Car-body and furniture finishers still spray large parts by hand, in solvent vapour. They need a floor-mounted, six-axis painting robot arm that stands inside the booth, sweeps a spray applicator over panels and reaches into recesses. Its paint and air hoses must not swing outside the wrist, where they would rub and drip. Some customers will later fit electrostatic applicators, so the outer arm must not be a bare earthed conductor. The control cabinet exists and stands outside the booth. It supplies 200 V three-phase and 24 V, and the booth has air at 4 bar. The arm must show its rating and safety labels on its front.

| Target | Value |
|---|---|
| Volume | 300 a year |
| Reach, waist axis to wrist | 2,800 mm |
| Payload | 15 kg, centred up to 100 mm ahead of the tool face and 50 mm off its axis |
| Tool tilt from the outer arm's line | at least 120° |
| Waist turn | at least ±140° |
| Speed, each axis alone | first three 160°/s; last three 375, 430 and 545°/s |
| Repeatability | ±0.5 mm |
| Mass | at most 600 kg |
| Floor space of the fixed foot | 600 x 600 mm |
| Booth floor | four M20 threads on a 396 mm square |
| Hose passage through the wrist | at least 50 mm |
| Applicator adapters | 86 mm recess, six M6 on a 70 mm circle, two 4 mm dowels there at 45° and 195° |
| Insulating shell behind the wrist | at least 850 mm long |
| Explosive atmosphere | Zone 1; ready within 10 minutes of switching on |
| Booth temperature | 10 to 40 °C |
| Works cost without cabinet | €40,000 |

# The design

**1. What full stretch asks**

The reach is split into 100 mm from waist to shoulder axis, 1,300 mm of upper arm and 1,400 mm of forearm. The payload alone loads the shoulder with 15 × 9.81 × 2.94 = 433 N m. With the arm's own weight I estimate 2,700 N m, to be confirmed by weighing. Mass far out is therefore the main enemy.

**2. Keeping sparks away from vapour**

Flameproof housings would be needed for six motors, their encoders and every connection. Instead, base, turret, upper arm and elbow form one enclosure under clean air. Air enters at the elbow, returns through the hollow joints and leaves at the base. I estimate 180 L inside, so five changes are 900 L, or 6 minutes at 150 L/min. Covers close on 3 mm sponge squeezed to 2 mm by steel spacers. No wire goes beyond the elbow housing.

**3. Wrist motors in the elbow**

Three motors with gearheads weigh 3 × 3.26 = 9.8 kg. At the wrist, some 1.2 m further out, they would add 9.8 × 9.81 × 1.2 = 115 N m at the shoulder and bring wiring into the insulating arm. They sit in the elbow housing and drive three 25 mm steel tubes through the forearm. Each tube has two universal joints and a spline with 12 mm of float each way. Nylon that grows 1% with moisture lengthens the 986 mm forearm by 10 mm.

**4. Hoses through a wrist that bends**

An ordinary wrist with its hoses outside fails the brief. Here two hollow joints follow the roll axis, each slanted 70° to the one before, so the tool tilts up to 140°. A 60° slant would give exactly 120° and no reserve. Three nested ring gears of 80 teeth take the drive from 20-tooth pinions, and hollow bevel gears carry it round the corners. Liners keep a 55 mm passage clear.

The hoses enter the forearm through a nylon bushing below the shafts. It sits in the wall away from the upper arm, because on the other side the hoses would be pinched as the forearm folds. It takes seven hoses of up to 12 mm, and the holes left over need plugs, which aren't in the model yet. With the side cover off, a hand leads the hoses on into a nylon guide tube, which holds them over the last 300 mm to the wrist. The tube stays 75 − 14 − 30 = 31 mm clear of the shafts' joints, even when the forearm is upside down.

The housing that holds the pinions is glass-fibre epoxy, which insulates and grows with heat almost as steel does. A nylon one would spread the gears when warm, and the play of the wrist's gears and splines would reach about ±0.6 mm near 40 °C, past the ±0.5 mm allowed. The epoxy weighs 3 kg more, which costs the shoulder 3 × 9.81 × 2.53 = 75 N m.

**5. An insulating forearm**

Aluminium would be stiffer but conducts. The forearm is PA6, a 14.5 mm wall tapering from 250 x 305 to 184 x 216 mm. Strength along the window is easy: under the elbow's full 2,000 N m peak, the section at the elbow end of the side window would see about 2,000,000 × 141 / 124,000,000 = 2.3 MPa. Stiffness and creep matter more. Both, and the end walls under the screws' pull, only 10.5 mm thick at the elbow's screws, must still be worked out. Milling it from solid would start with 75 L, some 85 kg, of nylon. The cost aim therefore chooses hollow casting in a turning mould, then milling of ends and window.

The window lets a hand in to the shafts at assembly. Left open, it would bare turning steel to fingers and to an electrostatic applicator's voltage, so a 4 mm nylon cover closes it, held by eight nylon screws. One window serves all three shafts, and the far wall has only the hose bushing's hole.

**6. One arm beside the forearm**

A fork would put a second arm and elbow bearing on the shoulder. A single aluminium arm stands to one side, and the forearm folds past it to 165°. An 8 mm inner wall closes the arm's section against twisting, and the harness runs between this wall and the cover.

**7. Drives**

Waist and shoulder share one hollow 35:1 reducer. The elbow's size, at 2,450 N m peak, could not give the waist's 4,000. Sharing also buys 600 alike a year, for the cost aim. A 4:1 spur pair moves each main motor off the axis, so that a cable tube can pass: 54 mm clear, 39 mm at the elbow.

| Axis | Load, N m | Drive rated / peak, N m | Reducer rated / peak, N m | Speed |
|---|---|---|---|---|
| Waist | inertia only | 1,700 / 4,000 | 3,136 / 7,840 | 160°/s |
| Shoulder | 2,700 (estimate) | 2,840 / 6,000 | 3,136 / 7,840 | 160°/s |
| Elbow | 680 (estimate) | 760 / 2,000 | 980 / 2,450 | 160°/s |
| Roll | 42, payload | 80 / 170 | gearhead 44 | 375°/s |
| Bend | 29, payload | 78 / 160 | gearhead 44 | 430°/s |
| Twist | 7, payload | 40 / 80 | gearhead 44 | 545°/s |

The shoulder gives 23.9 × 140 × 0.85 = 2,840 N m. Its brake holds 32 × 140 = 4,480 N m. At 160°/s the main motors turn at 3,733 rpm of 4,000 allowed (6,000 at the elbow), and at 545°/s a wrist motor at 545 × 48 / 6 = 4,360 of 6,000. An axis loaded alone puts a quarter of its torque on its gearhead.

**8. Standing on four bolts**

A 6,000 N m shoulder peak across the diagonal, taken alone, pulls 6,000 / 0.56 = 10.7 kN on an M20 anchor. The base is ductile iron, because weight at the floor costs the motors nothing. The mass limit still asks for aluminium in turret, motor cover, upper arm and elbow housing.

**9. Cables that twist**

The harness is clamped on both sides of each main joint and lies loose between. At the waist, 480 mm takes 160°, or 333° a metre; the elbow's run takes the most, 460°. Cables rated for that must be chosen, or the runs lengthened. The seven cables from the cabinet enter by one gland in the base's side.

**Making, at 300 a year**
- Base, turret, motor cover, upper arm, elbow housing: sand cast, then milled. Patterns are cheap enough for this volume, and the shapes need draft and cores.
- Flat covers and sheet-metal plates: laser cut, no tooling.
- Wrist housing: milled from glass-fibre epoxy laminate, its layers square to the roll axis, because it grows least along them. Hand and elbow liners: sintered PA12, because their hollows turn a corner.
- Forearm cover: milled from PA6 sheet. Hose bushing and guide tube: turned PA6.
- Gears: 42CrMo4, with hardened teeth and ground seats. The motor pinions are case-hardened 16MnCr5.
- Bought: motors, reducers, gearheads, universal joints, bearings, seals, purge parts.

**Assembly and service**
1. Build the reducers with seals, tubes and centre gears on the bench.
2. Fit waist and shoulder reducers to the turret, then motor plates and motors through its sloping opening. Add the label plate on the turret's front; its lettering is still to be drawn.
3. Set the turret on the base and bolt it from below. Close the base with the floor plate, which carries the electrics.
4. Bolt on the upper arm, then the complete elbow.
5. Fit shafts, forearm and greased wrist. A hand in the forearm's side opening leads each shaft onto its spline.
6. Lay the harness, close the covers, test the purge, and set the encoders at the zero marks.

Motors and wiring stay reachable behind the screwed covers.

**Check against the brief**

| Target | Verdict |
|---|---|
| Volume | not shown: tooling is cheap, but machine hours, above all for the bevel teeth, are to be added up |
| Reach | met: 100 + 1,300 + 1,400 = 2,800 mm |
| Payload | to be tested: the wrist's rated torques suffice, but the shoulder's 5% margin rests on an estimate |
| Tilt | met: 140° |
| Waist turn | met: ±160° |
| Speed | met: 160, 375, 430 and 545°/s, each axis alone |
| Repeatability | at risk: the play of the wrist's gears and splines takes about ±0.46 mm of the ±0.5 mm, before that of gearheads and main joints; the splines must be paired more closely, the other play summed, and the whole measured from 10 to 40 °C before release |
| Mass | to be weighed: about 530 kg expected, from similar robots |
| Floor space | met: 516 x 493 mm with gland and cover |
| Booth floor | met: four 22 mm holes on a 396 mm square |
| Hose passage | met: 55 mm |
| Adapters | met: 86 mm spigot, six M6 on a 70 mm circle, 4 mm dowel holes at 45° and 195° |
| Insulating shell | length met: 986 mm; insulation to be tested, as steel shafts run close to the joints round its side cover and hose bushing |
| Zone 1 | at risk: the bare nylon can charge and needs a finish that bleeds this off; then to be tested and certified; purge time 6 minutes by estimate |
| Temperature | to be tested; heat lengthens the nylon forearm by 986 × 0.00008 = 0.08 mm a degree, which the controller must correct to hold ±0.5 mm |
| Cost | not costed, so quotes are needed before release; served by shared drives, sand casting and the hollow-cast forearm |

**Weak spots**
- Wrist play. The roll mesh gives 0.08 / 60 = 1.3 mrad, and the bend's mesh and bevel gears give 0.08 / 60 + 0.15 / 49.5 = 4.4 mrad. Half of each, at 175 and 85 mm from its axis, allows about 0.12 + 0.19 = ±0.3 mm at the tool. The shafts' splines have 0.03 mm of play at a radius of 6.25 mm, and a quarter of it reaches each axis: 0.03 / 6.25 / 4 = 1.2 mrad. Half of that adds 0.0006 × (175 + 85) = 0.16 mm, which makes about ±0.46 mm. Splines paired with their couplings to 0.01 mm of play would win back 0.1 mm. From 20 to 40 °C the pinions move only some 75 × 20 × 0.000003 = 0.005 mm away from the ring gears, so this hardly grows. Programs must approach from one side. A spray path sweeps both ways, though, and sees all of the play, with that of the gearheads and main joints on top.
- An electrostatic applicator needs its own one-piece insulating liner, because the three liners have joints close to earthed steel. The wrist's rings and flange are also steel.
- The forearm's 0.9 m² of bare nylon can charge and spark; IEC 60079-0 allows 100 cm² at most in Zone 1 unless tests prove it safe. A finish that bleeds off charge must be found.
- The controller limits roll peaks to 170 N m, or 170 / 4 = 42.5 N m on the gearhead, because 200 N m would put 50 on it, past its 44. The bend load adds to this, and the twist load adds to the bend gearhead's, so the controller must also limit these sums; the limits aren't set yet. The main reducers' ratings need their supplier's confirmation.
- Milling the bevel teeth is slow; a gear shop could generate them.
- The first turret, motor cover, upper arm and elbow castings should be radiographed for shrinkage.

design.py (build123d, millimetres) builds the pieces and their assembly, and ends with product, the parts list, where each made piece names the folder of its shop programs. Part 1 of 4:

FILE: design.py
"""Six-axis painting robot with a nylon forearm and a hollow wrist: reach 2,800 mm, payload 15 kg."""

import math
from dataclasses import dataclass
from functools import cache
from types import SimpleNamespace as Sizes

from build123d import *


# ---------------------------------------------------------------- axes and pose
SHOULDER_HEIGHT, SHOULDER_OFFSET = 720, 100
UPPER_ARM, FOREARM, BEND_LENGTH, TOOL_LENGTH = 1300, 1400, 125, 90
SLANT = 70  # between neighbouring wrist axes
WAIST_ANGLE, SHOULDER_ANGLE, ELBOW_ANGLE = -9, 11, 93
WAIST_RANGE, SHOULDER_RANGE, ELBOW_RANGE, WRIST_RANGE = 160, 140, 165, 540  # each way
WAIST_FACE = 304  # height of the turret's face for the waist reducer
SIDE_FACE = -206  # x of the faces for the shoulder and elbow reducers
DRAFT = 1.2
SLOPE = math.tan(math.radians(DRAFT))

TURRET = Rot(0, 0, WAIST_ANGLE)
ARM = TURRET * Pos(0, -SHOULDER_OFFSET, SHOULDER_HEIGHT) * Rot(SHOULDER_ANGLE, 0, 0)
FORE = ARM * Pos(0, 0, UPPER_ARM) * Rot(ELBOW_ANGLE, 0, 0)  # z along the forearm, y up
ROLL = FORE * Pos(0, 0, FOREARM) * Rot(0, 180, 0)  # z from the first bevel apex back along axis 4
CORNER = Rot(180 - SLANT, 0, 0) * Rot(0, 0, 180)  # from one bevel's axis to its mate's; they mesh toward -y
BEND = ROLL * CORNER  # z from the first apex along axis 5
NECK = BEND * Pos(0, 0, BEND_LENGTH) * Rot(180, 0, 0)  # z from the second apex back along axis 5
TWIST = NECK * CORNER  # z from the second apex to the tool face

# ---------------------------------------------------------------- features that many pieces share
PITCH = {3: 0.5, 4: 0.7, 5: 0.8, 6: 1, 8: 1.25, 10: 1.5, 12: 1.75, 16: 2, 20: 1.5}  # M20 is the fine thread of a screw plug
CLEARANCE = {3: 3.4, 4: 4.5, 5: 5.5, 6: 6.6, 8: 9, 10: 11, 12: 13.5, 16: 17.5, 20: 22}
COUNTERBORE = {3: 6, 4: 7.5, 5: 9.5, 6: 11, 8: 14, 10: 17, 12: 19}
DRILL_POINT, ZERO_MARK = 140, (3, 1.5)


@dataclass
class Holes:
    """A pattern of like holes that go into a face."""

    face: Plane
    at: list
    d: float
    depth: float  # of the full diameter
    blind: bool = False
    thread: float = 0
    thread_depth: float = 0
    bore: float = 0  # counterbore
    bore_depth: float = 0
    reamed: bool = False

    def seats(self, lift=0):
        """Where the screws' heads bear: on the counterbore's floor, or lift above the face."""
        return [self.face.location * Pos(x, y, lift - self.bore_depth) for x, y in self.at]


def tapped(face, at, m, depth, blind=True):
    return Holes(face, at, m - PITCH[m], depth + 3 * PITCH[m] * blind, blind, m, depth)


def clear(face, at, m, depth, sunk=0):
    return Holes(face, at, CLEARANCE[m], depth, bore=COUNTERBORE[m] if sunk else 0, bore_depth=sunk)


def up(z):
    return Plane.XY.offset(z)


def down(z):
    return Plane((0, 0, z), x_dir=(1, 0, 0), z_dir=(0, 0, -1))


def right(x):
    """Looks to +x; its own x and y are the piece's y and z."""
    return Plane.YZ.offset(x)


def left(x):
    """Looks to -x; its own x and y are the piece's -y and z."""
    return Plane((x, 0, 0), x_dir=(0, -1, 0), z_dir=(-1, 0, 0))


def front(y):
    """Looks to -y; its own x and y are the piece's x and z."""
    return Plane.XZ.offset(-y)


def radial(r, angle, z):
    """Looks away from the z axis."""
    return Plane(Rot(0, 0, angle) * Pos(0, 0, z) * right(r).location)


def zero_mark(face):
    """Two of these face each other across a joint at its zero. They give the motor's turn, and its encoder gives the rest"""
    return Holes(face, [(0, 0)], *ZERO_MARK)


def within(frame, face):
    return Plane(frame * face.location)


def polar(r, *angles, about=(0, 0)):
    return [(about[0] + r * math.cos(math.radians(a)), about[1] + r * math.sin(math.radians(a))) for a in angles]


def circle(r, count, start=0, about=(0, 0)):
    return polar(r, *(start + k * 360 / count for k in range(count)), about=about)


def corners(width, height, about=(0, 0)):
    return [(about[0] + i * width / 2, about[1] + j * height / 2) for i, j in ((-1, -1), (1, -1), (1, 1), (-1, 1))]


def flipped(points):
    """The same places, seen from below."""
    return [(x, -y) for x, y in points]


def oblong(x0, x1, y0, y1, r=0):
    return [(x0, y0, r), (x1, y0, r), (x1, y1, r), (x0, y1, r)]


def band(r0, r1, z0, z1, c=0):
    """Half section of a ring, its edges broken by c."""
    return [(r0, z0, c * bool(r0)), (r1, z0, c), (r1, z1, c), (r0, z1, c * bool(r0))]


def chamfered(profile):
    """The corner points of a half section (r, z[, chamfer])."""
    points = []
    for before, (r, z, *c), after in zip(profile[-1:] + profile[:-1], profile, profile[1:] + profile[:1]):
        for other in (before, after) if c and c[0] else ():
            share = c[0] / math.dist((r, z), other[:2])
            points.append((r + (other[0] - r) * share, z + (other[1] - z) * share))
        if not (c and c[0]):
            points.append((r, z))
    return points


def outline(points, face=Plane.XY):
    """A sketch through the corners (x, y[, radius])."""
    with BuildSketch(face, mode=Mode.PRIVATE) as sketch:
        with BuildLine():
            Polyline([p[:2] for p in points], close=True)
        make_face()
        for x, y, *radius in points:
            if radius and radius[0]:
                fillet(sketch.vertices().sort_by_distance((x, y, 0))[0], radius[0])
    return sketch.sketch


def pad(points, face, amount, mode=Mode.ADD, taper=0):
    extrude(outline(points, face), abs(amount), dir=face.z_dir * math.copysign(1, amount), taper=taper, mode=mode)


def pocket(points, face, depth):
    pad(points, face, -depth, Mode.SUBTRACT)


def round_body(profile):
    return Solid.revolve(Face(Wire.make_polygon([(r, 0, z) for r, z in chamfered(profile)])), 360, Axis.Z)


def turned(profile, face=Plane.XY, at=((0, 0),), mode=Mode.ADD):
    """Revolves a half section about the face's normal, at each of the places."""
    body = round_body(profile)
    add([body.moved(face.location * Pos(x, y)) for x, y in at], mode=mode)


def drill(*patterns):
    for h in patterns:
        steps = [(d / 2, -depth) for d, depth in ((h.bore, h.bore_depth), (h.thread, h.thread_depth)) if d]
        steps += [(h.d / 2, -h.depth)] * (h.depth > h.thread_depth)
        profile, top = [(0, 0)], 0
        for r, z in steps:
            profile += [(r, top), (r, z)]
            top = z
        tip = h.d / 2 / math.tan(math.radians(DRILL_POINT / 2)) * h.blind
        turned(profile + [(0, top - tip)], h.face, h.at, Mode.SUBTRACT)


DOWEL, DOWEL_FLOAT = 8, 1  # the float is each way along a slot


def dowel_slot(face, dowels):
    """Of two dowels the first locates a plate by a reamed hole; the second only clocks it, in this slot, which points at the first"""
    (x0, y0), (x, y) = dowels
    with BuildSketch(face, mode=Mode.PRIVATE) as slot:
        with Locations((x, y)):
            SlotCenterToCenter(2 * DOWEL_FLOAT, DOWEL + 2 * FIT, rotation=math.degrees(math.atan2(y - y0, x - x0)))
    return slot.sketch


def lathe_piece(profile, *patterns):
    with BuildPart() as piece:
        turned(profile)
        drill(*patterns)
    return piece.part


def flat_piece(points, thickness, *patterns, window=None):
    with BuildPart() as piece:
        pad(points, up(0), thickness)
        if window:
            pocket(window, up(thickness), thickness)
        drill(*(Holes(up(thickness), at, d, thickness) for at, d in patterns))
    return piece.part


# ---------------------------------------------------------------- gear teeth
MODULE, PRESSURE_ANGLE = 1.5, 20  # all spur gears
BACKLASH, WRIST_BACKLASH, BEVEL_BACKLASH = 0.12, 0.08, 0.15  # of a mesh, half off the teeth of each gear
BEVEL_MODULE, BEVEL_DEDENDUM, BEVEL_FACE, BEND_TEETH, TWIST_TEETH = 3, 3.75, 7.5, 33, 25
CONE = math.radians(90 - SLANT / 2)
FIT, WIDE_FIT = 0.015, 0.08  # come off the radius of a pilot, and of one over 200 across
PRESS, SLIP = 0.005, 0.005  # on the radius of a slim bearing's steel seat; no bearing is pressed on both rings
PINION_PRESS = 0.01  # on the radius of a pinion's bearing in the wrist housing, whose glass laminate grows almost like steel
CLAMP = 0.02  # what clamps a bearing's ring meets it so much before the faces close


def involute(pitch_r, r):
    """The angle by which a flank at radius r lies back from where it crosses the pitch circle."""
    base_r = pitch_r * math.cos(math.radians(PRESSURE_ANGLE))
    a, b = (math.acos(min(base_r / v, 1)) for v in (r, pitch_r))
    return math.tan(a) - a - math.tan(b) + b


def tip_r(teeth):
    return MODULE * (teeth / 2 + 1)


def spur_gear(blank, teeth, z0, z1, *patterns, keyway=None, backlash=BACKLASH):
    pitch_r = MODULE * teeth / 2
    half = (math.pi * MODULE - backlash) / 4 / pitch_r
    flank = [(r, math.degrees(half - involute(pitch_r, r) + flare / r)) for r, flare in ((pitch_r - 1.25 * MODULE, 0.15), (pitch_r - 0.8 * MODULE, 0), (pitch_r, 0), (tip_r(teeth), 0))]
    with BuildPart() as gear:
        turned(blank)
        turned(band(flank[0][0] - 0.5, tip_r(teeth) + 1, z0, z1), mode=Mode.SUBTRACT)
        rim = []
        for k in range(teeth):
            a = k * 360 / teeth
            p = [(*polar(r, a + way * w)[0], z0) for way in (-1, 1) for r, w in flank[::-way]] + [(*polar(flank[0][0], a + 360 / teeth - flank[0][1])[0], z0)]
            rim += [Edge.make_line(*p[0:2]), Edge.make_three_point_arc(*p[1:4]), Edge.make_line(*p[3:5]), Edge.make_three_point_arc(*p[4:7]), Edge.make_line(*p[6:8]), Edge.make_line(*p[7:9])]
        extrude(Face(Wire(rim), [Wire.make_circle(flank[0][0] - 0.5, up(z0))]), z1 - z0, dir=(0, 0, 1))
        drill(*patterns)
        if keyway:
            pocket(oblong(0, keyway[1], -keyway[0] / 2, keyway[0] / 2), up(z1), z1 - z0)
    return gear.part


def bevel_point(teeth, height, share=1):
    """(r, z) from the apex, at that height over the pitch cone; share is 1 at the heel."""
    r = BEVEL_MODULE * teeth / 2
    return (r + height * math.cos(CONE)) * share, (r / math.tan(CONE) - height * math.sin(CONE)) * share


def bevel_toe(teeth):
    return 1 - BEVEL_FACE * math.sin(CONE) / (BEVEL_MODULE * teeth / 2)


def bevel_gap(teeth, height):
    """Half the width of a gap at the heel."""
    back_r = BEVEL_MODULE * teeth / 2 / math.cos(CONE)
    return (back_r + height) * ((math.pi * BEVEL_MODULE + BEVEL_BACKLASH) / 4 / back_r + involute(back_r, back_r + height))


def bevel_head(teeth, bore_r):
    """The blank's half section from the bore over toe and tip to the heel."""
    toe = bevel_toe(teeth)
    sink = (bore_r / toe - BEVEL_MODULE * teeth / 2) / math.cos(CONE)
    return [bevel_point(teeth, sink, toe), bevel_point(teeth, BEVEL_MODULE, toe), bevel_point(teeth, BEVEL_MODULE), bevel_point(teeth, 0)]


def bevel_gear(blank, teeth, *patterns, ends=(Location(),)):
    """Its teeth are milled, where a gear shop generates them and laps each pair"""
    sections = []
    for share in (bevel_toe(teeth) - 0.06, 1.12):
        flanks = [[(bevel_point(teeth, h, share)[0], way * bevel_gap(teeth, h) * share, bevel_point(teeth, h, share)[1]) for h in (-BEVEL_DEDENDUM, 0, BEVEL_MODULE + 0.5)[::way]] for way in (1, -1)]
        sections.append(Wire([Edge.make_three_point_arc(*flanks[0]), Edge.make_line(flanks[0][2], flanks[1][0]), Edge.make_three_point_arc(*flanks[1]), Edge.make_line(flanks[1][2], flanks[0][0])]))
    gap = Solid.make_loft(sections, ruled=True)
    with BuildPart() as gear:
        turned(blank)
        add([gap.moved(end * Rot(0, 0, k * 360 / teeth)) for end in ends for k in range(teeth)], mode=Mode.SUBTRACT)
        drill(*patterns)
    return gear.part


# ---------------------------------------------------------------- servo motors: flange face on z = 0, shaft toward -z
WAIST_MOTOR = Sizes(square=130, corner=14, pilot=110, circle=145, m=8, flange=14, stator=144, brake=50, encoder=45, shaft=22, shoulder=19, reach=42.5, key=6, socket=24)
SHOULDER_MOTOR = Sizes(**{**vars(WAIST_MOTOR), "stator": 204, "socket": 40})
ELBOW_MOTOR = Sizes(square=100, corner=11, pilot=95, circle=115, m=6, flange=12, stator=140, brake=40, encoder=34, shaft=16, shoulder=16, reach=33.5, key=5, socket=18)
WRIST_MOTOR = Sizes(square=60, corner=6, pilot=50, circle=70, m=4, flange=8, stator=88, brake=30, encoder=22, shaft=14, shoulder=3, reach=24, key=5, socket=14)
SOCKET_HEIGHT = 12


def motor_screws(m, about=(0, 0)):
    return circle(m.circle / 2, 4, 45, about)


def motor_section(m):
    """The body, its corners cut away for the screws."""
    h, c = m.square / 2, m.square - (m.circle / 2 - m.m - 0.5) * math.sqrt(2)
    return [(i * x, j * y) for i, j in ((1, 1), (-1, 1), (-1, -1), (1, -1)) for x, y in ((h, h - c), (h - c, h))[:: i * j]]


def motor_sockets(m):
    """Mouths of the power and the signal socket."""
    end = m.stator + m.brake + m.encoder
    if m is WRIST_MOTOR:
        return [Plane((0, y, end + 4), x_dir=(1, 0, 0), z_dir=(0, 0, 1)) for y in (11, -11)]
    return [Plane((0, y + SOCKET_HEIGHT, z), x_dir=(1, 0, 0), z_dir=(0, 1, 0)) for y, z in ((m.square / 2, m.stator - 25), (0.38 * m.square, end - m.encoder / 2))]


def make_motor_stator(m):
    h = m.square / 2
    with BuildPart() as stator:
        pad(oblong(-h, h, -h, h, m.corner), up(0), m.flange)
        pad(motor_section(m), up(m.flange), m.stator - m.flange)
        turned(band(0, m.pilot / 2 - FIT, -3, 0))
        if m is not WRIST_MOTOR:
            turned(band(0, m.socket / 2, -SOCKET_HEIGHT, 0), motor_sockets(m)[0])
        journal, room = m.shaft / 2 + 3.03, 0.26 * m.square + 0.5
        turned([(0, -3), (journal, -3), (journal, 17.95), (room, 17.95), (room, m.stator), (0, m.stator)], mode=Mode.SUBTRACT)
        drill(clear(up(m.flange), motor_screws(m), m.m, m.flange))
    return stator.part


def make_motor_brake(m):
    with BuildPart() as brake:
        pad(motor_section(m), up(m.stator), m.brake)
        turned(band(0, m.shaft / 2 + 0.03, m.stator, m.stator + m.brake), mode=Mode.SUBTRACT)
        turned(band(0, 0.33 * m.square + 1, m.stator + 11.8, m.stator + 16.2), mode=Mode.SUBTRACT)  # room of the friction disc
    return brake.part


def make_motor_encoder(m):
    z = m.stator + m.brake
    with BuildPart() as encoder:
        turned([(0.25 * m.square, z), (0.38 * m.square, z), (0.38 * m.square, z + m.encoder, 3), (0, z + m.encoder), (0, z + 12), (0.25 * m.square, z + 12)])
        for mouth in motor_sockets(m)[m is not WRIST_MOTOR :]:
            turned(band(0, 8, -SOCKET_HEIGHT - 1, 0), mouth)
    return encoder.part


def keyway(shaft, key):
    """Width of a hub's keyway, and how far it reaches from the axis (DIN 6885)."""
    return key + 0.03, shaft / 2 + key / 2 - 0.2


def add_key(shaft, key, z0, z1, mode=Mode.ADD, tight=0):
    with BuildSketch(right(shaft / 2 - key / 2 - 0.5), mode=Mode.PRIVATE) as slot:
        with Locations((0, (z0 + z1) / 2)):
            SlotOverall(z1 - z0, key + tight, rotation=90)
    extrude(slot.sketch, key, dir=(1, 0, 0), mode=mode)


def make_motor_rotor(m):
    r, core, disc, code, z = m.shaft / 2, 0.26 * m.square, 0.33 * m.square, 0.22 * m.square, m.stator + m.brake
    with BuildPart() as rotor:
        turned([(0, -m.reach), (r - 0.005, -m.reach, 0.5), (r - 0.005, -m.shoulder), (r + 3, -m.shoulder), (r + 3, 18), (core, 18), (core, m.stator - 0.05), (r, m.stator - 0.05),
                (r, m.stator + 12), (disc, m.stator + 12), (disc, m.stator + 16), (r, m.stator + 16), (r, z + 6), (code, z + 6), (code, z + 8), (0, z + 8)])
        add_key(m.shaft, m.key, 1 - m.reach, -m.shoulder - 1)
        if m is not WRIST_MOTOR:
            drill(shaft_end_thread(m))
    return rotor.part


def shaft_end_thread(m):
    return tapped(down(-m.reach), [(0, 0)], 8, 19)


# ---------------------------------------------------------------- main drives: the case's seat on z = 0, the motor toward +z and +x
def stop_seat(s, face, angle):
    """The threads in the floor of a stop's slot."""
    return tapped(Plane(face.location * Rot(0, 0, angle) * Pos(s.stop_r, 0, -STOP_SUNK)), s.stop_at, 10, 22, blind=False)


def main_drive(**given):
    s = Sizes(**given)
    s.out_face = -s.flange - STOP_GAP
    s.centres = MODULE * (s.wheel + s.pinion) / 2
    s.case_at, s.out_at = circle(s.case_r, s.case_count, 180 / s.case_count), circle(s.out_circle_r, 12, 15)
    s.plate_at, s.dowel_at = polar(s.plate_circle_r, *range(45, 360, 45)), polar(s.plate_circle_r, 292.5, 157.5)
    s.gear_at, s.tube_at = circle(s.input_r - s.gear_m - 0.5, 6), circle(s.tube_r + 9, 4, 45)
    s.case_holes = clear(down(-s.flange), s.case_at, s.case_m, s.flange, s.case_m + 1)
    s.stop_at = [(0, side * (s.stop_length / 2 - 11)) for side in (-1, 1)]
    s.stop_holes = clear(up(STOP_FOOT), s.stop_at, 10, STOP_FOOT, 10)
    s.case_threads = [tapped(up(s.spigot), s.plate_at, s.plate_m, 18), tapped(down(-s.flange), circle(s.case_r, 4, 45), 6, 12)][: 1 + (s.case_count == 16)]
    s.out_threads = [tapped(down(s.out_face), s.out_at, s.out_m, 2.5 * s.out_m), tapped(down(s.out_face - PILOT), s.tube_at, 5, 10)]
    s.input_threads = [tapped(up(s.gear_z + 3), s.gear_at, s.gear_m, 14)]
    s.gear_top = s.gear_z + s.width
    s.gear_blank = [(s.tube_r + 2, s.gear_z + 3), (s.input_r, s.gear_z + 3), (s.input_r, s.gear_z, 0.5), (tip_r(s.wheel), s.gear_z), (tip_r(s.wheel), s.gear_top),
                    (tip_r(s.wheel) - 14, s.gear_top), (tip_r(s.wheel) - 18, s.gear_top - 7), (s.tube_r + 2, s.gear_top - 7)]
    s.gear_holes = clear(up(s.gear_top - 7), s.gear_at, s.gear_m, s.width - 10)
    s.pinion_blank = [(s.motor.shaft / 2, 0, 0.5), (tip_r(s.pinion), 0), (tip_r(s.pinion), s.width + 2), (s.motor.shaft / 2, s.width + 2, 0.5)]
    seat = s.out_face - PILOT
    s.tube = [(s.tube_r - 3, seat - 4, 2), (s.tube_r + 16, seat - 4, 0.5), (s.tube_r + 16, seat), (s.tube_r, seat), (s.tube_r, s.top + 3, 1), (s.tube_r - 3, s.top + 3, 1)]
    s.tube_holes = clear(down(seat - 4), s.tube_at, 5, 4)
    s.roof, s.step = s.gear_top + 2, s.spigot + 20
    s.plate_holes = Holes(up(s.top), s.plate_at, CLEARANCE[s.plate_m], s.top - s.spigot, bore=s.plate_m + 7, bore_depth=s.top - s.spigot - 25)
    m = s.motor.m  # the motor's threads end short of the grease room
    s.motor_threads = Holes(up(s.top), motor_screws(s.motor, (s.centres, 0)), m - PITCH[m], s.top - s.roof - 3, True, m, s.top - s.roof - 5)
    s.bracket_threads = tapped(up(s.top), BRACKET_FEET, 5, 8.5)
    s.grease_thread = tapped(up(s.top), polar(s.tube_r + 28, 250, 165), 8, s.top - s.roof, blind=False)  # inlet and outlet
    s.dowel_holes = Holes(down(s.spigot), flipped(s.dowel_at[:1]), DOWEL, 14, True, reamed=True)
    return s


STOP_GAP, STOP_SUNK, STOP_FOOT, STOP_HEIGHT, STOP_PLAY, DOG_HEIGHT = 30, 14, 16, 35, 0.08, 26
PILOT, CORD, MOTOR_RECESS = 6, 2.5, 5  # every O-ring is squeezed to 2
BRACKET_FACE, BRACKET_THICKNESS, BRACKET_HEIGHT, BRACKET_FOOT = -10.3, 3, 170, 36
BRACKET_FEET, CLIP_HEIGHTS, CLIP_SIDE = [(-34, 52), (-34, 76)], (100, 155), 15
LARGE = main_drive(motor=WAIST_MOTOR, flange_r=172, flange=34, spigot_r=145, spigot=42, case_r=159, case_count=16, case_m=12, out_r=120, out_circle_r=92, out_m=16, pilot_r=60,
                   tube_r=30, seal_r=40, input_r=45, gear_m=6, gear_z=55, width=22, wheel=112, pinion=28, plate_circle_r=122, plate_m=10, top=97, lobe_r=176,
                   stop_r=150, stop_width=28, stop_length=76, lug=30, buffer=16, strike=18)
SMALL = main_drive(motor=ELBOW_MOTOR, flange_r=128, flange=26, spigot_r=110, spigot=32, case_r=119, case_count=12, case_m=8, out_r=90, out_circle_r=66, out_m=12, pilot_r=45,
                   tube_r=22.5, seal_r=31, input_r=35, gear_m=5, gear_z=45, width=16, wheel=88, pinion=22, plate_circle_r=92, plate_m=8, top=78, lobe_r=137,
                   stop_r=114, stop_width=24, stop_length=64, lug=16, buffer=8, strike=14)
REDUCER_RATIO = 35


def o_ring_places(s):
    """Radius and z of each O-ring."""
    return {"plate": (s.spigot_r - 4, s.spigot - 0.75), "output": (s.out_r - 8, s.out_face + 0.75),
            "tube": (s.tube_r + 3, s.out_face - PILOT + 0.75), "motor": ((s.motor.pilot - CORD) / 2, s.top - MOTOR_RECESS + 1)}


def o_ring_groove(r, face):
    turned(band(r - 1.7, r + 1.7, -2, 0), face, mode=Mode.SUBTRACT)


def make_reducer_case(s):
    """Bought to the robot maker's drawing, with its bolt circles and the dog forged on."""
    core = s.plate_circle_r - 12
    with BuildPart() as case:
        turned([(s.out_r + 10, -s.flange), (s.flange_r, -s.flange, 1), (s.flange_r, 0), (s.spigot_r - WIDE_FIT, 0), (s.spigot_r - WIDE_FIT, s.spigot, 1), (core + 3, s.spigot),
                (core + 3, s.spigot - 14), (core, s.spigot - 14), (core, 0), (s.out_r + 0.03, 0), (s.out_r + 0.03, 12 - s.flange), (s.out_r + 10, 12 - s.flange)])
        o_ring_groove(o_ring_places(s)["plate"][0], up(s.spigot))
        pad(dog_outline(s), up(-s.flange), -DOG_HEIGHT)
        drill(s.case_holes, *s.case_threads, Holes(up(s.spigot), s.dowel_at, DOWEL, 12))
    return case.part


def make_reducer_output(s):
    """The carrier, drawn as one with the crankshafts, discs and main bearings in it"""
    core, seat = s.plate_circle_r - 12.03, s.out_face - PILOT
    with BuildPart() as output:
        turned([(s.tube_r + FIT, seat, 0.5), (s.pilot_r - FIT, seat, 1), (s.pilot_r - FIT, s.out_face), (s.out_r, s.out_face, 1), (s.out_r, -0.05), (core, -0.05), (core, s.spigot - 13.95),
                (core + 3, s.spigot - 13.95), (core + 3, s.spigot - 4), (s.input_r + FIT, s.spigot - 4), (s.input_r + FIT, 14.05), (s.input_r + 6, 14.05), (s.input_r + 6, -0.05), (s.tube_r + FIT, -0.05)])
        o_ring_groove(o_ring_places(s)["output"][0], down(s.out_face))
        o_ring_groove(o_ring_places(s)["tube"][0], down(seat))
        drill(*s.out_threads)
    return output.part


def make_reducer_input(s):
    return lathe_piece([(s.tube_r + 2, 0), (s.input_r + 5, 0), (s.input_r + 5, 14), (s.input_r - FIT, 14), (s.input_r - FIT, s.gear_z + 3, 0.5), (s.tube_r + 2, s.gear_z + 3)], *s.input_threads)


def make_centre_gear(s):
    return spur_gear(s.gear_blank, s.wheel, s.gear_z, s.gear_top, s.gear_holes)


def make_motor_pinion(s):
    return spur_gear(s.pinion_blank, s.pinion, 0, s.width + 2, keyway=keyway(s.motor.shaft, s.motor.key))


def make_cable_tube(s):
    return lathe_piece(s.tube, s.tube_holes)


def motor_plate_outline(s):
    with BuildSketch(mode=Mode.PRIVATE) as plan:
        with BuildLine():
            r, spread = s.spigot_r - 1, 23
            touch = spread + math.degrees(math.acos(r / s.lobe_r))
            back, nose = CenterArc((0, 0), r, touch, 360 - 2 * touch), CenterArc((0, 0), s.lobe_r, -spread, 2 * spread)
            Line(back @ 1, nose @ 0)
            Line(nose @ 1, back @ 0)
        make_face()
    return plan.sketch


def gear_room_outline(s):
    with BuildSketch(mode=Mode.PRIVATE) as room:
        Circle(tip_r(s.wheel) + 4)
        with Locations((s.centres / 2, 0)):
            SlotCenterToCenter(s.centres, 2 * tip_r(s.pinion) + 5)
    return room.sketch


def make_motor_plate(s):
    with BuildPart() as plate:
        extrude(up(s.step) * motor_plate_outline(s), s.top - s.step)
        turned(band(0, s.spigot_r - 1, s.spigot, s.step))
        extrude(up(s.spigot) * gear_room_outline(s), s.roof - s.spigot, mode=Mode.SUBTRACT)
        turned([(0, s.roof), (s.tube_r + 2, s.roof), (s.tube_r + 2, s.top - 8), (s.seal_r, s.top - 8), (s.seal_r, s.top), (0, s.top)], mode=Mode.SUBTRACT)
        drill(Holes(up(s.top), [(s.centres, 0)], 2 * tip_r(s.pinion) + 3, s.top - s.roof, bore=s.motor.pilot, bore_depth=MOTOR_RECESS))
        drill(s.plate_holes, s.motor_threads, s.bracket_threads, s.grease_thread, s.dowel_holes)
        extrude(dowel_slot(up(s.spigot), s.dowel_at), s.dowel_holes.depth, mode=Mode.SUBTRACT)
        lead_in(up(s.top), s.seal_r)
        lead_in(up(s.top), s.motor.pilot / 2, (s.centres, 0))
    return plate.part


LEAD_IN = 0.8


def lead_in(face, r, at=(0, 0)):
    turned([(0, 0), (r + LEAD_IN, 0), (r - 1, -LEAD_IN - 1), (0, -LEAD_IN - 1)], face, [at], Mode.SUBTRACT)


def stop_seats(s, frame, travel):
    """The dog meets a buffer one or two degrees past the axis' range, s.strike degrees from the stop's middle."""
    angle = 180 - travel - 1 - s.strike
    return [stop_seat(s, within(frame, up(s.out_face)), a) for a in ((angle, -angle) if angle > s.strike else (0,))]


def dog_outline(s):
    """Its flanks meet the buffers flat."""
    a, face = math.radians(s.strike), s.lug / 2 + s.buffer
    return [(-x, side * (x * math.tan(a) - face / math.cos(a)), 2) for x, side in corners(s.stop_width, 2, (s.stop_r, 0))]


def stop_slot(s, play=0):
    """A stop's long foot lies in it like a key, so that its screws take no shear and little pull."""
    return [(x, y, 6.2) for x, y in corners(s.stop_width - 2 * play, s.stop_length - 2 * play)]


def sink_stops(s, *seats):
    for seat in seats:
        pad(stop_slot(s), seat.face, STOP_SUNK, Mode.SUBTRACT)


def make_stop(s):
    with BuildPart() as stop:
        pad(stop_slot(s, STOP_PLAY), up(0), STOP_FOOT)
        pad(corners(s.stop_width - 2 * STOP_PLAY, s.lug), up(0), STOP_HEIGHT)
        drill(s.stop_holes)
    return stop.part


def buffer_section(s):
    return s.stop_width, STOP_HEIGHT - STOP_FOOT


def make_buffer(s):
    return flat_piece(corners(*buffer_section(s)), s.buffer)


BRACKET_SHAPE = [(42, 6), (86, 6), (86, 60), (40, BRACKET_HEIGHT, 8), (-10, BRACKET_HEIGHT, 5), (-10, 85, 5), (42, 40)]  # the upright, in y and z
BRACKET_HOLES = clear(right(BRACKET_FACE), [(CLIP_SIDE, z) for z in CLIP_HEIGHTS] + [(45, 115)], 5, BRACKET_THICKNESS)  # the last is for the earth wire


def make_cable_bracket():
    t, x = BRACKET_THICKNESS, BRACKET_FACE
    with BuildPart() as bracket:
        pad([(x - BRACKET_FOOT, 0), (x, 0, 2 * t), (x, 20), (x - t, 20), (x - t, t, t), (x - BRACKET_FOOT, t)], front(BRACKET_SHAPE[1][0]), BRACKET_SHAPE[1][0] - BRACKET_SHAPE[0][0])
        pad(BRACKET_SHAPE, right(x), -t)
        drill(clear(up(t), BRACKET_FEET, 5, t), BRACKET_HOLES)
    return bracket.part


WAIST_DRIVE = Pos(0, 0, WAIST_FACE) * Rot(0, 0, 60)  # in the turret, and at mid range in the base
SHOULDER_DRIVE = right(SIDE_FACE).location * Rot(0, 0, 225)  # about the shoulder axis
ELBOW_DRIVE = right(SIDE_FACE).location * Rot(0, 0, 180)  # about the elbow axis
SHOULDER_IN_TURRET = Pos(0, -SHOULDER_OFFSET, SHOULDER_HEIGHT) * SHOULDER_DRIVE
ELBOW_IN_ARM = Pos(0, 0, UPPER_ARM) * ELBOW_DRIVE

# ---------------------------------------------------------------- rings round the three reducers
RING_WIDTH, WAIST_RING_R, SHOULDER_RING_R, ELBOW_RING_R = 20, 186, 206, 154
WAIST_RING = [(172.3, 0), (WAIST_RING_R, 0, 2), (WAIST_RING_R, -56, 1), (177, -56), (177, -42), (146, -42), (146, -34), (172.3, -34)]
WAIST_RING_HOLES, DOG_NOTCH = clear(down(-42), circle(LARGE.case_r, 4, 45), 6, 8, 5), oblong(-168, -134, -24, 24, 5.5)
SHOULDER_RING_HOLES = clear(down(-RING_WIDTH), circle(189, 6, 30), 6, RING_WIDTH, 6.5)
ELBOW_RING_HOLES = clear(down(-RING_WIDTH), circle(141, 6, 0), 6, RING_WIDTH, 6.5)
SHOULDER_RING = band(LARGE.flange_r + 0.3, SHOULDER_RING_R, -RING_WIDTH, 0, 1)
ELBOW_RING = band(SMALL.flange_r + 0.3, ELBOW_RING_R, -RING_WIDTH, 0, 1)
WAIST_ZERO, SHOULDER_ZERO, ELBOW_ZERO = 30, 135, -3  # where the zero marks lie, about each drive's axis
WAIST_RING_MARK, SHOULDER_RING_MARK, ELBOW_RING_MARK = (zero_mark(radial(*at)) for at in ((WAIST_RING_R, WAIST_ZERO, -51), (SHOULDER_RING_R, SHOULDER_ZERO, -15), (ELBOW_RING_R, ELBOW_ZERO, -15)))


def make_waist_ring():
    with BuildPart() as ring:
        turned(WAIST_RING)
        pocket(DOG_NOTCH, WAIST_RING_HOLES.face, WAIST_RING_HOLES.depth)
        drill(WAIST_RING_HOLES, WAIST_RING_MARK)
    return ring.part


def make_shoulder_ring():
    return lathe_piece(SHOULDER_RING, SHOULDER_RING_HOLES, SHOULDER_RING_MARK)


def make_elbow_ring():
    return lathe_piece(ELBOW_RING, ELBOW_RING_HOLES, ELBOW_RING_MARK)


# ---------------------------------------------------------------- base
BASE_TOP, BASE_SEAT, BASE_NECK_R = 224, WAIST_FACE + LARGE.out_face, 172
BASE_ROWS = [(0, 211, 84), (205, 182, 72), (218, 177, 68), (BASE_TOP, 166, 60)]  # height, half width, corner radius
BASE_ROOM = [(34, 183, 64), (190, 161, 54), (200, 157, 51), (204, 148, 46)]
FOOT_AT, FOOT_R, FOOT_HEIGHT, ANCHOR_SQUARE = 176, 66, 24, 396
SERVICE_FACE, SERVICE_MID, SERVICE_SIZE, SERVICE_WINDOW = -242, 110, (280, 198), oblong(-118, 118, -72, 76, 14)
ENTRY_FACE, ENTRY_MID, ENTRY_SIZE, ENTRY_WINDOW, GLAND_DROP = -236, 98, 124, oblong(-42, 42, -46, 42, 14), 16
GASKET, GASKET_GAP, SPACER_D, GASKET_HOLE = 3, 2, 10, 9.6  # sponge, free and squeezed: each cover screw clamps on a steel spacer in the gasket's hole
SHEET = 4  # flat covers
FLOOR_RECESS, FLOOR_HALF, FLOOR_THICKNESS, FLOOR_WINDOW = 16, 178, 8, oblong(-158, 158, -158, 158, 40)
FLOOR_TOP = FLOOR_RECESS - GASKET_GAP
FLOOR_OUTLINE = oblong(-FLOOR_HALF, FLOOR_HALF, -FLOOR_HALF, FLOOR_HALF, 55)
RECESS_OUTLINE = oblong(-FLOOR_HALF - 2, FLOOR_HALF + 2, -FLOOR_HALF - 2, FLOOR_HALF + 2, 55)
VENT_SLOT, VENT_DEPTH = oblong(-15, 15, 160, 230, 11), 6  # lets the purge air out from under the floor plate
FLOOR_SCREWS = corners(336, 200) + corners(200, 336) + circle(168, 4)
SERVICE_OUTLINE = oblong(-SERVICE_SIZE[0] / 2, SERVICE_SIZE[0] / 2, -SERVICE_SIZE[1] / 2, SERVICE_SIZE[1] / 2, 5)
SERVICE_SCREWS = corners(258, 176) + [(0, 88), (0, -88), (129, 0), (-129, 0)]
ENTRY_OUTLINE = oblong(-ENTRY_SIZE / 2, ENTRY_SIZE / 2, -ENTRY_SIZE / 2, ENTRY_SIZE / 2, 5)
ENTRY_SCREWS = corners(102, 102)
SERVICE = within(Pos(0, 0, SERVICE_MID), front(SERVICE_FACE))
ENTRY = within(Pos(0, 0, ENTRY_MID), left(ENTRY_FACE))
BASE_BOLTS = Holes(within(WAIST_DRIVE, down(BASE_ROOM[-1][0] - WAIST_FACE)), LARGE.out_at, CLEARANCE[16], BASE_SEAT - BASE_ROOM[-1][0], bore=26, bore_depth=2)
ANCHOR_HOLES = Holes(up(FOOT_HEIGHT), corners(ANCHOR_SQUARE, ANCHOR_SQUARE), CLEARANCE[20], FOOT_HEIGHT, bore=38, bore_depth=2)
ANCHOR_GRIP = FOOT_HEIGHT - ANCHOR_HOLES.bore_depth
BASE_STOPS = stop_seats(LARGE, WAIST_DRIVE, WAIST_RANGE)
BASE_MARK = zero_mark(within(WAIST_DRIVE, radial(BASE_NECK_R + 0.2, WAIST_ZERO, LARGE.out_face - 6)))
BASE_THREADS = [tapped(down(FLOOR_RECESS), FLOOR_SCREWS, 6, 12), tapped(SERVICE, SERVICE_SCREWS, 6, 12), tapped(ENTRY, ENTRY_SCREWS, 6, 12), tapped(SERVICE, [(-57, 105)], 4, 9)]


def square_loft(rows):
    return Solid.make_loft([outline(oblong(-h, h, -h, h, r), up(z)).wire() for z, h, r in rows], ruled=True)


def base_skin(stock=0):
    with BuildPart() as skin:
        add(square_loft(BASE_ROWS))
        turned([(0, 0), (FOOT_R, 0), (FOOT_R - 1, FOOT_HEIGHT, 3), (0, FOOT_HEIGHT)], at=corners(2 * FOOT_AT, 2 * FOOT_AT))
        turned([(0, 200), (BASE_NECK_R + 1, 200), (BASE_NECK_R - stock / 40, BASE_SEAT + stock), (0, BASE_SEAT + stock)])
        half = SERVICE_SIZE[0] / 2 + 10
        pad(oblong(-half, half, SERVICE_FACE - 5.8, -120), up(0), SERVICE_MID + SERVICE_SIZE[1] / 2 + 12, taper=DRAFT)
        half = ENTRY_SIZE / 2 + 8
        pad(oblong(ENTRY_FACE - 5.5, -150, -half, half), up(0), ENTRY_MID + half - 3, taper=DRAFT)
        if not stock:
            split(bisect_by=SERVICE, keep=Keep.BOTTOM)
            split(bisect_by=ENTRY, keep=Keep.BOTTOM)
    return skin.part


def base_room(stock=0):
    with BuildPart() as room:
        add(square_loft(BASE_ROOM))
        pad(FLOOR_WINDOW, up(-10), 50)
        pad(SERVICE_WINDOW, SERVICE.offset(12), -130)
        pad(ENTRY_WINDOW, ENTRY.offset(12), -110)
        turned(band(0, LARGE.pilot_r - stock, 200, BASE_SEAT + 10))
    return room.part


def make_base():
    with BuildPart() as base:
        add(base_skin())
        add(base_room(), mode=Mode.SUBTRACT)
        pad(RECESS_OUTLINE, up(0), FLOOR_RECESS, Mode.SUBTRACT)
        pad(VENT_SLOT, up(0), VENT_DEPTH, Mode.SUBTRACT)
        lead_in(up(BASE_SEAT), LARGE.pilot_r)
        sink_stops(LARGE, *BASE_STOPS)
        drill(BASE_BOLTS, ANCHOR_HOLES, *BASE_STOPS, *BASE_THREADS, BASE_MARK)
    return base.part


def make_service_cover():
    return flat_piece(SERVICE_OUTLINE, SHEET, (SERVICE_SCREWS, CLEARANCE[6]))


def make_service_gasket():
    return flat_piece(SERVICE_OUTLINE, GASKET, (SERVICE_SCREWS, GASKET_HOLE), window=SERVICE_WINDOW)


GLAND_THREAD, GLAND_LENGTH, AIR_INLET, AIR_THREAD = 50, 32, (27, 17), 14
# Each cable from the cabinet has a hole of its own in the gland's seal: place and diameter
GLAND_WAYS = {"Arm power": (0, -9.5, 18), "Wrist power": (-11, 3, 11), "Brake": (12, 1, 9), "Signal": (-1.5, 15, 6), "Flow switch": (13.5, 11, 4.5), "Pressure switch": (7, 13, 4.5), "Earth": (1.5, 5.5, 4.2)}


def make_entry_plate():
    return flat_piece(ENTRY_OUTLINE, SHEET, (ENTRY_SCREWS, CLEARANCE[6]), ([(0, -GLAND_DROP)], GLAND_THREAD + 0.5), ([AIR_INLET], AIR_THREAD + 0.5))


def make_entry_gasket():
    return flat_piece(ENTRY_OUTLINE, GASKET, (ENTRY_SCREWS, GASKET_HOLE), window=ENTRY_WINDOW)


# What stands on the floor plate; switches, battery and board are in a row just behind the service window
BASE_BOARD_AT, BASE_BOARD, ELBOW_BOARD, BOARD_THICKNESS, STANDOFF = (78, -104), (110, 80), (100, 70), 1.6, 10
FLOW_AT, SWITCH_AT, BATTERY_AT, REGULATOR_AT, VENT_AT, EARTH_AT = (-115, -112), (-62, -112), (-12, -112), (125, -10), (-60, 120), [(-140, 70), (-50, 70)]
UNIT_SCREWS = [(0, -28), (0, 28)]
SWITCH_PORT, SWITCH_SEAL_R, SWITCH_TOP = 6.6, 6.25, 50  # the pressure switch compares the purge air with the booth's, through the floor plate
FLOW_PORT, FLOW_SEAL_R = 16, 11.25  # the purge air leaves through the flow switch
PANEL_AT, PANEL_THICKNESS, PANEL_FOOT, PANEL_HALF, PANEL_HEIGHT, PANEL_SCREWS = (-92, 0), 2, 26, 50, 86, [(-16, -40), (-16, 40)]
PLUG_HEIGHT = 58
# The Powerpole block is drawn without its mounting clamps and latch
PLUGS = {"Arm power": ("Powerpole 2x6", 0, 15.8, 48), "Wrist power": ("Mini-Fit 2x6", 30, 10, 27), "Brake": ("Mini-Fit 2x7", -30, 10, 31)}  # housing, y, and the cut-out that holds it
BASE_BRACKET = Rot(0, 0, -90)


def about(middle, points):
    return [(middle[0] + x, middle[1] + y) for x, y in points]


def board_holes(size):
    return corners(size[0] - 10, size[1] - 10)


FLOOR_THREADS = [tapped(up(FLOOR_THICKNESS), at, m, FLOOR_THICKNESS, blind=False) for m, at in (
    (3, about(BASE_BOARD_AT, board_holes(BASE_BOARD))),
    (4, [p for at in (FLOW_AT, SWITCH_AT, BATTERY_AT, REGULATOR_AT) for p in about(at, UNIT_SCREWS)] + about(PANEL_AT, PANEL_SCREWS)),
    (5, [(y, -x) for x, y in BRACKET_FEET] + EARTH_AT), (12, [VENT_AT]))]


def make_floor_plate():
    with BuildPart() as plate:
        add(flat_piece(FLOOR_OUTLINE, FLOOR_THICKNESS, (FLOOR_SCREWS, CLEARANCE[6]), ([SWITCH_AT], SWITCH_PORT), ([FLOW_AT], FLOW_PORT)))
        drill(*FLOOR_THREADS)
    return plate.part


def make_plug_panel():
    t = PANEL_THICKNESS
    with BuildPart() as panel:
        pad([(-PANEL_FOOT, 0), (0, 0, 2 * t), (0, PANEL_HEIGHT), (-t, PANEL_HEIGHT), (-t, t, t), (-PANEL_FOOT, t)], front(PANEL_HALF), 2 * PANEL_HALF)
        for _, y, width, height in PLUGS.values():
            pocket(corners(width, height, (y, PLUG_HEIGHT)), right(0), t)
        drill(clear(up(t), PANEL_SCREWS, 4, t))
    return panel.part


def make_floor_gasket():
    return flat_piece(FLOOR_OUTLINE, GASKET, (FLOOR_SCREWS, GASKET_HOLE), window=FLOOR_WINDOW)


# ---------------------------------------------------------------- turret and motor cover
TURRET_WALL, TURRET_FLOOR, TURRET_TOP = 14, 350, 940
TURRET_LEFT, TURRET_RIGHT, TURRET_FRONT = -195, 183, -295
TURRET_BACK = 205
TURRET_NECK_R, TURRET_BOSS_R = 179, 206
SEAM_ANGLE, SEAM_FLANGE, SEAM_FLANGE_DEPTH = 26, 24, 22
SEAM = Plane((142, -SHOULDER_OFFSET, 496), x_dir=(0, 1, 0), z_dir=(math.cos(math.radians(SEAM_ANGLE)), 0, math.sin(math.radians(SEAM_ANGLE))))
SHOULDER_AXIS = [(-SHOULDER_OFFSET, SHOULDER_HEIGHT)]
PAD_FACE = TURRET_FRONT - 6
TURRET_PLATE_AT, TURRET_PLATE, TURRET_PLATE_SCREWS = (-48, 525), oblong(-59, 59, -49, 49, 8), corners(102, 82)
# Two DIN 580 M16 eye bolts, of 700 kg each, lift the robot with its arm folded
LIFTING_SEAT, LIFTING_X, LIFTING_SPREAD, EYE_ROOM = 892, -108, 100, 33
LIFTING_AT = [(LIFTING_X, side * LIFTING_SPREAD - SHOULDER_OFFSET) for side in (-1, 1)]
LIFTING_POCKETS = [oblong(x - EYE_ROOM, x + EYE_ROOM, *sorted((y - side * EYE_ROOM, y + side * 80)), 28) for side, (x, y) in zip((-1, 1), LIFTING_AT)]
# The cover over the seam's face: height, set-back of its lower and upper end, share of the seam's width, how far the section has become an ellipse
COVER_ROWS = [(0, 0, 0, 1, 0), (40, 27, 38, 0.99, 0.06), (80, 52, 76, 0.97, 0.2), (120, 77, 116, 0.93, 0.42), (162, 106, 162, 0.85, 0.68), (198, 139, 208, 0.71, 0.88), (224, 173, 252, 0.52, 1), (239, 208, 293, 0.28, 1), (244, 240, 324, 0.06, 1)]
COVER_WALL, COVER_SEAT = 8, 6


@cache
def turret_body(wall=0):
    """The turret before the seam parts it, or with a wall, the room in it."""
    mid, x0, x1, y0, y1 = -SHOULDER_OFFSET, TURRET_LEFT + wall, TURRET_RIGHT - wall, TURRET_FRONT + wall, TURRET_BACK - wall
    plan = [(x0, mid), (x0 + 4, y0, 65 - wall), (x1 - 4, y0, 45 - wall), (x1, mid), (x1 - 7, y1, 110 - wall), (x0 + 7, y1, 185 - wall)]
    with BuildPart() as body:
        pad(plan, up(TURRET_FLOOR + wall), 700)
        with BuildSketch(right(-250)):
            with BuildLine():
                crown = TURRET_TOP - wall
                Polyline((y1 + 20, 560), (y1 + 20, 300), (y0, 300), (y0, crown + y0 - mid))
                RadiusArc((y0, crown + y0 - mid), (mid, crown), mid - y0)
                back = JernArc((mid, crown), (1, 0), 250 - wall, -58)
                Polyline(back @ 1, back @ 1 + (back % 1) * 240, (y1 + 20, 560))
            make_face()
        extrude(amount=500, mode=Mode.INTERSECT)
    return body.part


@cache
def seam_points(inset=0, count=48):
    """Points round the turret's cut face, at even steps along its edge."""
    edge = (turret_body() & Face.make_rect(2000, 2000, SEAM)).faces()[0].outer_wire()
    fine = [SEAM.to_local_coords(p) for p in edge.positions([k / 720 for k in range(720)])]
    middle = Vector(sum(p.X for p in fine) / 720, sum(p.Y for p in fine) / 720)
    first = min(range(720), key=lambda k: abs(math.atan2(fine[k].Y - middle.Y, fine[k].X - middle.X)))
    way = 1 if (fine[first] - middle).cross(fine[(first + 1) % 720] - middle).Z > 0 else -1
    points = []
    for k in range(first, first + way * 720, way * 720 // count):
        along = (fine[(k + 8 * way) % 720] - fine[(k - 8 * way) % 720]).normalized()
        points.append((round(fine[k % 720].X - along.Y * inset, 1), round(fine[k % 720].Y + along.X * inset, 1)))
    return points


def closed_curve(points, face):
    return Wire([Edge.make_spline([face.from_local_coords(p) for p in points], periodic=True, parameters=list(range(len(points) + 1)))])


@cache
def cover_body(wall=0):
    rim = seam_points()
    u0, u1, v0, v1 = (f(p[k] for p in rim) for k in (0, 1) for f in (min, max))
    sections = []
    for height, low, high, share, oval in COVER_ROWS:
        middle, points = (u0 + u1) / 2 * share, []
        for u, v in rim:
            a, b = (2 * u - u0 - u1) / (u1 - u0), (2 * v - v0 - v1) / (v1 - v0)
            pull = 1 - oval + oval / math.hypot(a, b)
            points.append((middle + a * pull * ((u1 - u0) / 2 - wall * (1 + 0.2 * oval)) * share, (v0 + low + v1 - high) / 2 + b * pull * ((v1 - high - v0 - low) / 2 - 1.4 * wall * share)))
        sections.append(closed_curve(points, up(height - wall * (1 - share**2))))
    return Solid.make_loft(sections)


COVER_SCREWS, NICHES_AT = ([seam_points(inset)[k] for k in (2, 8, 13, 19, 31, 36, 40, 45)] for inset in (14, 8))
COVER_HOLES, COVER_NICHES = clear(up(COVER_SEAT), COVER_SCREWS, 6, COVER_SEAT), Holes(up(150), NICHES_AT, 24, 150 - COVER_SEAT)
TURRET_THREADS = Sizes(
    waist=tapped(within(WAIST_DRIVE, down(0)), LARGE.case_at, 12, 27),
    shoulder=tapped(within(SHOULDER_IN_TURRET, down(0)), LARGE.case_at, 12, 40, blind=False),
    ring=tapped(within(SHOULDER_IN_TURRET, down(0)), SHOULDER_RING_HOLES.at, 6, 13),
    seam=tapped(SEAM, COVER_SCREWS, 6, 14),
    pads=tapped(front(PAD_FACE), [(-72, 682), (12, 682), (-68, 377), (-23, 377), (107, 377)], 8, 10),
    plate=tapped(front(TURRET_FRONT), about(TURRET_PLATE_AT, TURRET_PLATE_SCREWS), 4, 7),
    side=tapped(left(TURRET_LEFT), [(45, 462)], 8, 7),
    lifting=tapped(up(LIFTING_SEAT), LIFTING_AT, 16, 30))


def turret_skin():
    with BuildPart() as skin:
        add(turret_body())
        with BuildSketch(Plane((0, -SHOULDER_OFFSET, SHOULDER_HEIGHT))):
            with BuildLine():
                flank = Spline((SIDE_FACE, TURRET_BOSS_R), (-170, TURRET_BOSS_R + 4), (-135, TURRET_BOSS_R - 3), (-100, TURRET_BOSS_R - 18))
                Polyline(flank @ 1, (-100, 0), (SIDE_FACE, 0), flank @ 0)
            make_face()
        revolve(axis=Axis((0, -SHOULDER_OFFSET, SHOULDER_HEIGHT), (1, 0, 0)))
        turned(band(0, TURRET_NECK_R, WAIST_FACE, TURRET_FLOOR))
        face = front(TURRET_FRONT + 4)  # pads for paint equipment
        pad(oblong(-128, 28, 659, 704, 12), face, 10, taper=20)
        turned([(0, 0), (46, 0), (42, 9), (0, 9)], face, [(-68, 642)])
        pad(oblong(-122, 132, 354, 400, 12), face, 10, taper=20)
        turned([(0, 0), (28, 0), (24, 9), (0, 9)], face, [(-62, 399)])
        pad(oblong(-186, -146, 884, 904, 8), front(-180), 42, taper=3)  # lugs at shoulder and waist
        pad(oblong(-90, 30, TURRET_FLOOR - 18, 384, 6), right(-150), -52, taper=3)
    return skin.part

def turret_room(stock=0):
    with BuildPart() as room:
        add(turret_body(TURRET_WALL))
        split(bisect_by=SEAM.offset(-SEAM_FLANGE_DEPTH), keep=Keep.BOTTOM)
        turned([(0, -10), (LARGE.spigot_r - stock, -10), (LARGE.spigot_r - stock, 40), (192, 40, 6), (188, 70), (176, 104), (0, 104)], Plane(SHOULDER_IN_TURRET))
        turned([(0, -10), (LARGE.spigot_r - stock, -10), (LARGE.spigot_r - stock, 40), (160, 40, 5), (165, 64), (0, 64)], Plane(WAIST_DRIVE))
        turned([(0, -45), (17, -45), (24, -18), (46, -10), (46, 50), (0, 50)], up(LIFTING_SEAT), LIFTING_AT, Mode.SUBTRACT)
        extrude(Face(closed_curve(seam_points(SEAM_FLANGE), SEAM.offset(10))), SEAM_FLANGE_DEPTH + 11, dir=-SEAM.z_dir)
    return room.part


def make_turret():
    with BuildPart() as turret:
        add(turret_skin())
        split(bisect_by=SEAM, keep=Keep.BOTTOM)
        add(turret_room(), mode=Mode.SUBTRACT)
        for drive in (WAIST_DRIVE, SHOULDER_IN_TURRET):
            lead_in(within(drive, down(0)), LARGE.spigot_r)
        for shape in LIFTING_POCKETS:
            pocket(shape, up(TURRET_TOP), TURRET_TOP - LIFTING_SEAT)
        drill(*vars(TURRET_THREADS).values())
    return turret.part


def cover_room():
    with BuildPart() as room:
        add(cover_body(COVER_WALL))
        turned([(0, -1), (16.5, -1), (21, 200), (0, 200)], at=NICHES_AT, mode=Mode.SUBTRACT)
    return room.part


def make_motor_cover():
    with BuildPart() as cover:
        add(cover_body())
        add(cover_room(), mode=Mode.SUBTRACT)
        drill(COVER_NICHES, COVER_HOLES)
    return cover.part


def make_cover_gasket():
    with BuildPart() as gasket:
        extrude(Face(closed_curve(seam_points(1), up(0)), [closed_curve(seam_points(SEAM_FLANGE), up(0))]), GASKET, dir=(0, 0, 1))
        drill(Holes(up(GASKET), COVER_SCREWS, GASKET_HOLE, GASKET))
    return gasket.part


def make_turret_plate():
    return flat_piece(TURRET_PLATE, 2, (TURRET_PLATE_SCREWS, CLEARANCE[4]))


# ---------------------------------------------------------------- upper arm
ARM_COVER_FACE, ARM_INNER, ARM_BOSS_FACE = -424, -260, SIDE_FACE - RING_WIDTH - 3  # the bosses' rims stay as cast
ARM_R, ARM_ELBOW_R, ARM_BOSS_R, ARM_ELBOW_BOSS_R = 183, 152, 205, 139
ARM_ROWS = [(ARM_COVER_FACE, 0), (-412, 0.4), (-406, 4), (-280, 10), (-270, 13), (-263, 20), (ARM_INNER, 30)]  # x, and how far the outline is set in there
ARM_ROOM = [(-406, 24), (-398, 20), (-291, 25), (-283, 28), (-279, 36)]
ARM_RIM, ARM_HUB_FACES, ARM_RIBS, ARM_CLIP_FACE = 24, (-302, -292), (230, 520, 810, 1100), -386
ARM_WEB, ARM_WEB_WALL, ARM_CORE_HOLE = -382, 8, 100  # an inner wall closes the section against twisting; the harness runs between it and the cover
ARM_CLIP_BOSS, ARM_CLIP_BOSS_DEPTH = 12, 17  # slim, so that it freezes with the wall and rib that it stands on
ARM_RIB = [(ARM_WEB, -4), (ARM_WEB, 4), (-286, 6), (-277, 14), (-277, -14), (-286, -6)]
ARM_RIB_VENTS, ARM_RIB_VENT = [(-330, -65), (-330, 65)], 56  # the purge air sweeps the cells between the ribs
ARM_BOSS = [(0, -328), (ARM_R - 10, -328), (ARM_BOSS_R + 1, -287), (ARM_BOSS_R - 0.5, ARM_BOSS_FACE), (0, ARM_BOSS_FACE)]
ARM_LEAN = math.degrees(math.asin((ARM_R - ARM_ELBOW_R) / UPPER_ARM))
ARM_SCREWS = (polar(ARM_R - 13, 210, 240, 270, 300, 330) + polar(ARM_ELBOW_R - 13, 30, 60, 90, 120, 150, about=(0, UPPER_ARM))
              + [(side * (ARM_R - 13 + (ARM_ELBOW_R - ARM_R) * k / 6), UPPER_ARM * k / 6) for side in (-1, 1) for k in range(7)])
ARM_JOINTS = [(LARGE, SHOULDER_DRIVE, ARM_HUB_FACES[0], SHOULDER_RANGE), (SMALL, ELBOW_IN_ARM, ARM_HUB_FACES[1], ELBOW_RANGE)]
ARM_BOLTS = [Holes(within(frame, down(x - SIDE_FACE)), s.out_at, CLEARANCE[s.out_m], SIDE_FACE + s.out_face - x, bore=1.5 * s.out_m + 2, bore_depth=2) for s, frame, x, _ in ARM_JOINTS]
ARM_STOPS = [stop_seats(s, frame, travel) for s, frame, _, travel in ARM_JOINTS]
ARM_MARKS = [zero_mark(within(SHOULDER_DRIVE, radial(ARM_BOSS_R, SHOULDER_ZERO, -29))), zero_mark(within(ELBOW_IN_ARM, radial(146.7, ELBOW_ZERO, -34)))]
ARM_COVER_THREADS = tapped(left(ARM_COVER_FACE), ARM_SCREWS, 5, 12)
ARM_COVER_HOLE = 5.8  # ISO 273 coarse for M5, as the end screws lie 1.6 m apart
ARM_CLIP_THREADS = tapped(left(ARM_CLIP_FACE), [(CLIP_SIDE, z) for z in ARM_RIBS] + [(70, ARM_RIBS[1])], 5, 10)  # the last is for the earth wire


def arm_section(face, inset=0):
    with BuildSketch(face, mode=Mode.PRIVATE) as sketch:
        with BuildLine():
            low = CenterArc((0, 0), ARM_R - inset, 180 - ARM_LEAN, 180 + 2 * ARM_LEAN)
            high = CenterArc((0, UPPER_ARM), ARM_ELBOW_R - inset, ARM_LEAN, 180 - 2 * ARM_LEAN)
            Line(low @ 1, high @ 0)
            Line(high @ 1, low @ 0)
        make_face()
    return sketch.sketch


def arm_skin():
    with BuildPart() as skin:
        loft([arm_section(right(x), inset) for x, inset in ARM_ROWS], ruled=True)
        turned(ARM_BOSS, right(0))
        turned([(0, -290), (ARM_ELBOW_BOSS_R + 2, -290), (ARM_ELBOW_BOSS_R, ARM_BOSS_FACE), (0, ARM_BOSS_FACE)], right(0), [(0, UPPER_ARM)])
        loft([outline(oblong(y, -125, UPPER_ARM + 8 - half, UPPER_ARM + 8 + half, 4), right(x)) for x, y, half in ((ARM_COVER_FACE, -155, 15), (-234, -146, 11))], ruled=True)  # mastering rib
    return skin.part


def arm_room(stock=0):
    with BuildPart() as room:
        loft([arm_section(right(x), inset) for x, inset in [(ARM_COVER_FACE - 10, ARM_RIM)] + ARM_ROOM], ruled=True)
        for s, frame, x, _ in ARM_JOINTS:
            turned([(0, x - SIDE_FACE), (s.flange_r + 12, x - SIDE_FACE), (s.flange_r + 50, -60), (0, -60)], Plane(frame), mode=Mode.SUBTRACT)
            turned(band(0, s.pilot_r - stock, x - SIDE_FACE - 1, s.out_face + 10), Plane(frame))
        for z in ARM_RIBS:
            pad(ARM_RIB, within(Pos(0, 0, z), front(200)), 400, Mode.SUBTRACT)
            turned(band(0, ARM_RIB_VENT / 2, -8, 8), up(z), ARM_RIB_VENTS)
        pad(oblong(-200, 200, ARM_RIBS[0], ARM_RIBS[-1]), right(ARM_WEB), ARM_WEB_WALL, Mode.SUBTRACT)
        turned(band(0, ARM_CORE_HOLE / 2, 0, ARM_WEB_WALL), right(ARM_WEB), [(0, (z0 + z1) / 2) for z0, z1 in zip(ARM_RIBS, ARM_RIBS[1:])])
        turned(band(0, ARM_CLIP_BOSS / 2, -ARM_CLIP_BOSS_DEPTH, stock), ARM_CLIP_THREADS.face, ARM_CLIP_THREADS.at, Mode.SUBTRACT)
    return room.part


def make_upper_arm():
    with BuildPart() as arm:
        add(arm_skin())
        add(arm_room(), mode=Mode.SUBTRACT)
        for (s, frame, _, _), seats in zip(ARM_JOINTS, ARM_STOPS):
            turned(band(0, s.flange_r + 3, s.out_face, 0), Plane(frame), mode=Mode.SUBTRACT)
            lead_in(within(frame, up(s.out_face)), s.pilot_r)
            sink_stops(s, *seats)
            drill(*seats)
        drill(*ARM_BOLTS, ARM_COVER_THREADS, ARM_CLIP_THREADS, *ARM_MARKS)
    return arm.part


def make_arm_cover():
    with BuildPart() as cover:
        extrude(arm_section(up(0), 2), SHEET)
        drill(Holes(up(SHEET), ARM_SCREWS, ARM_COVER_HOLE, SHEET))
    return cover.part
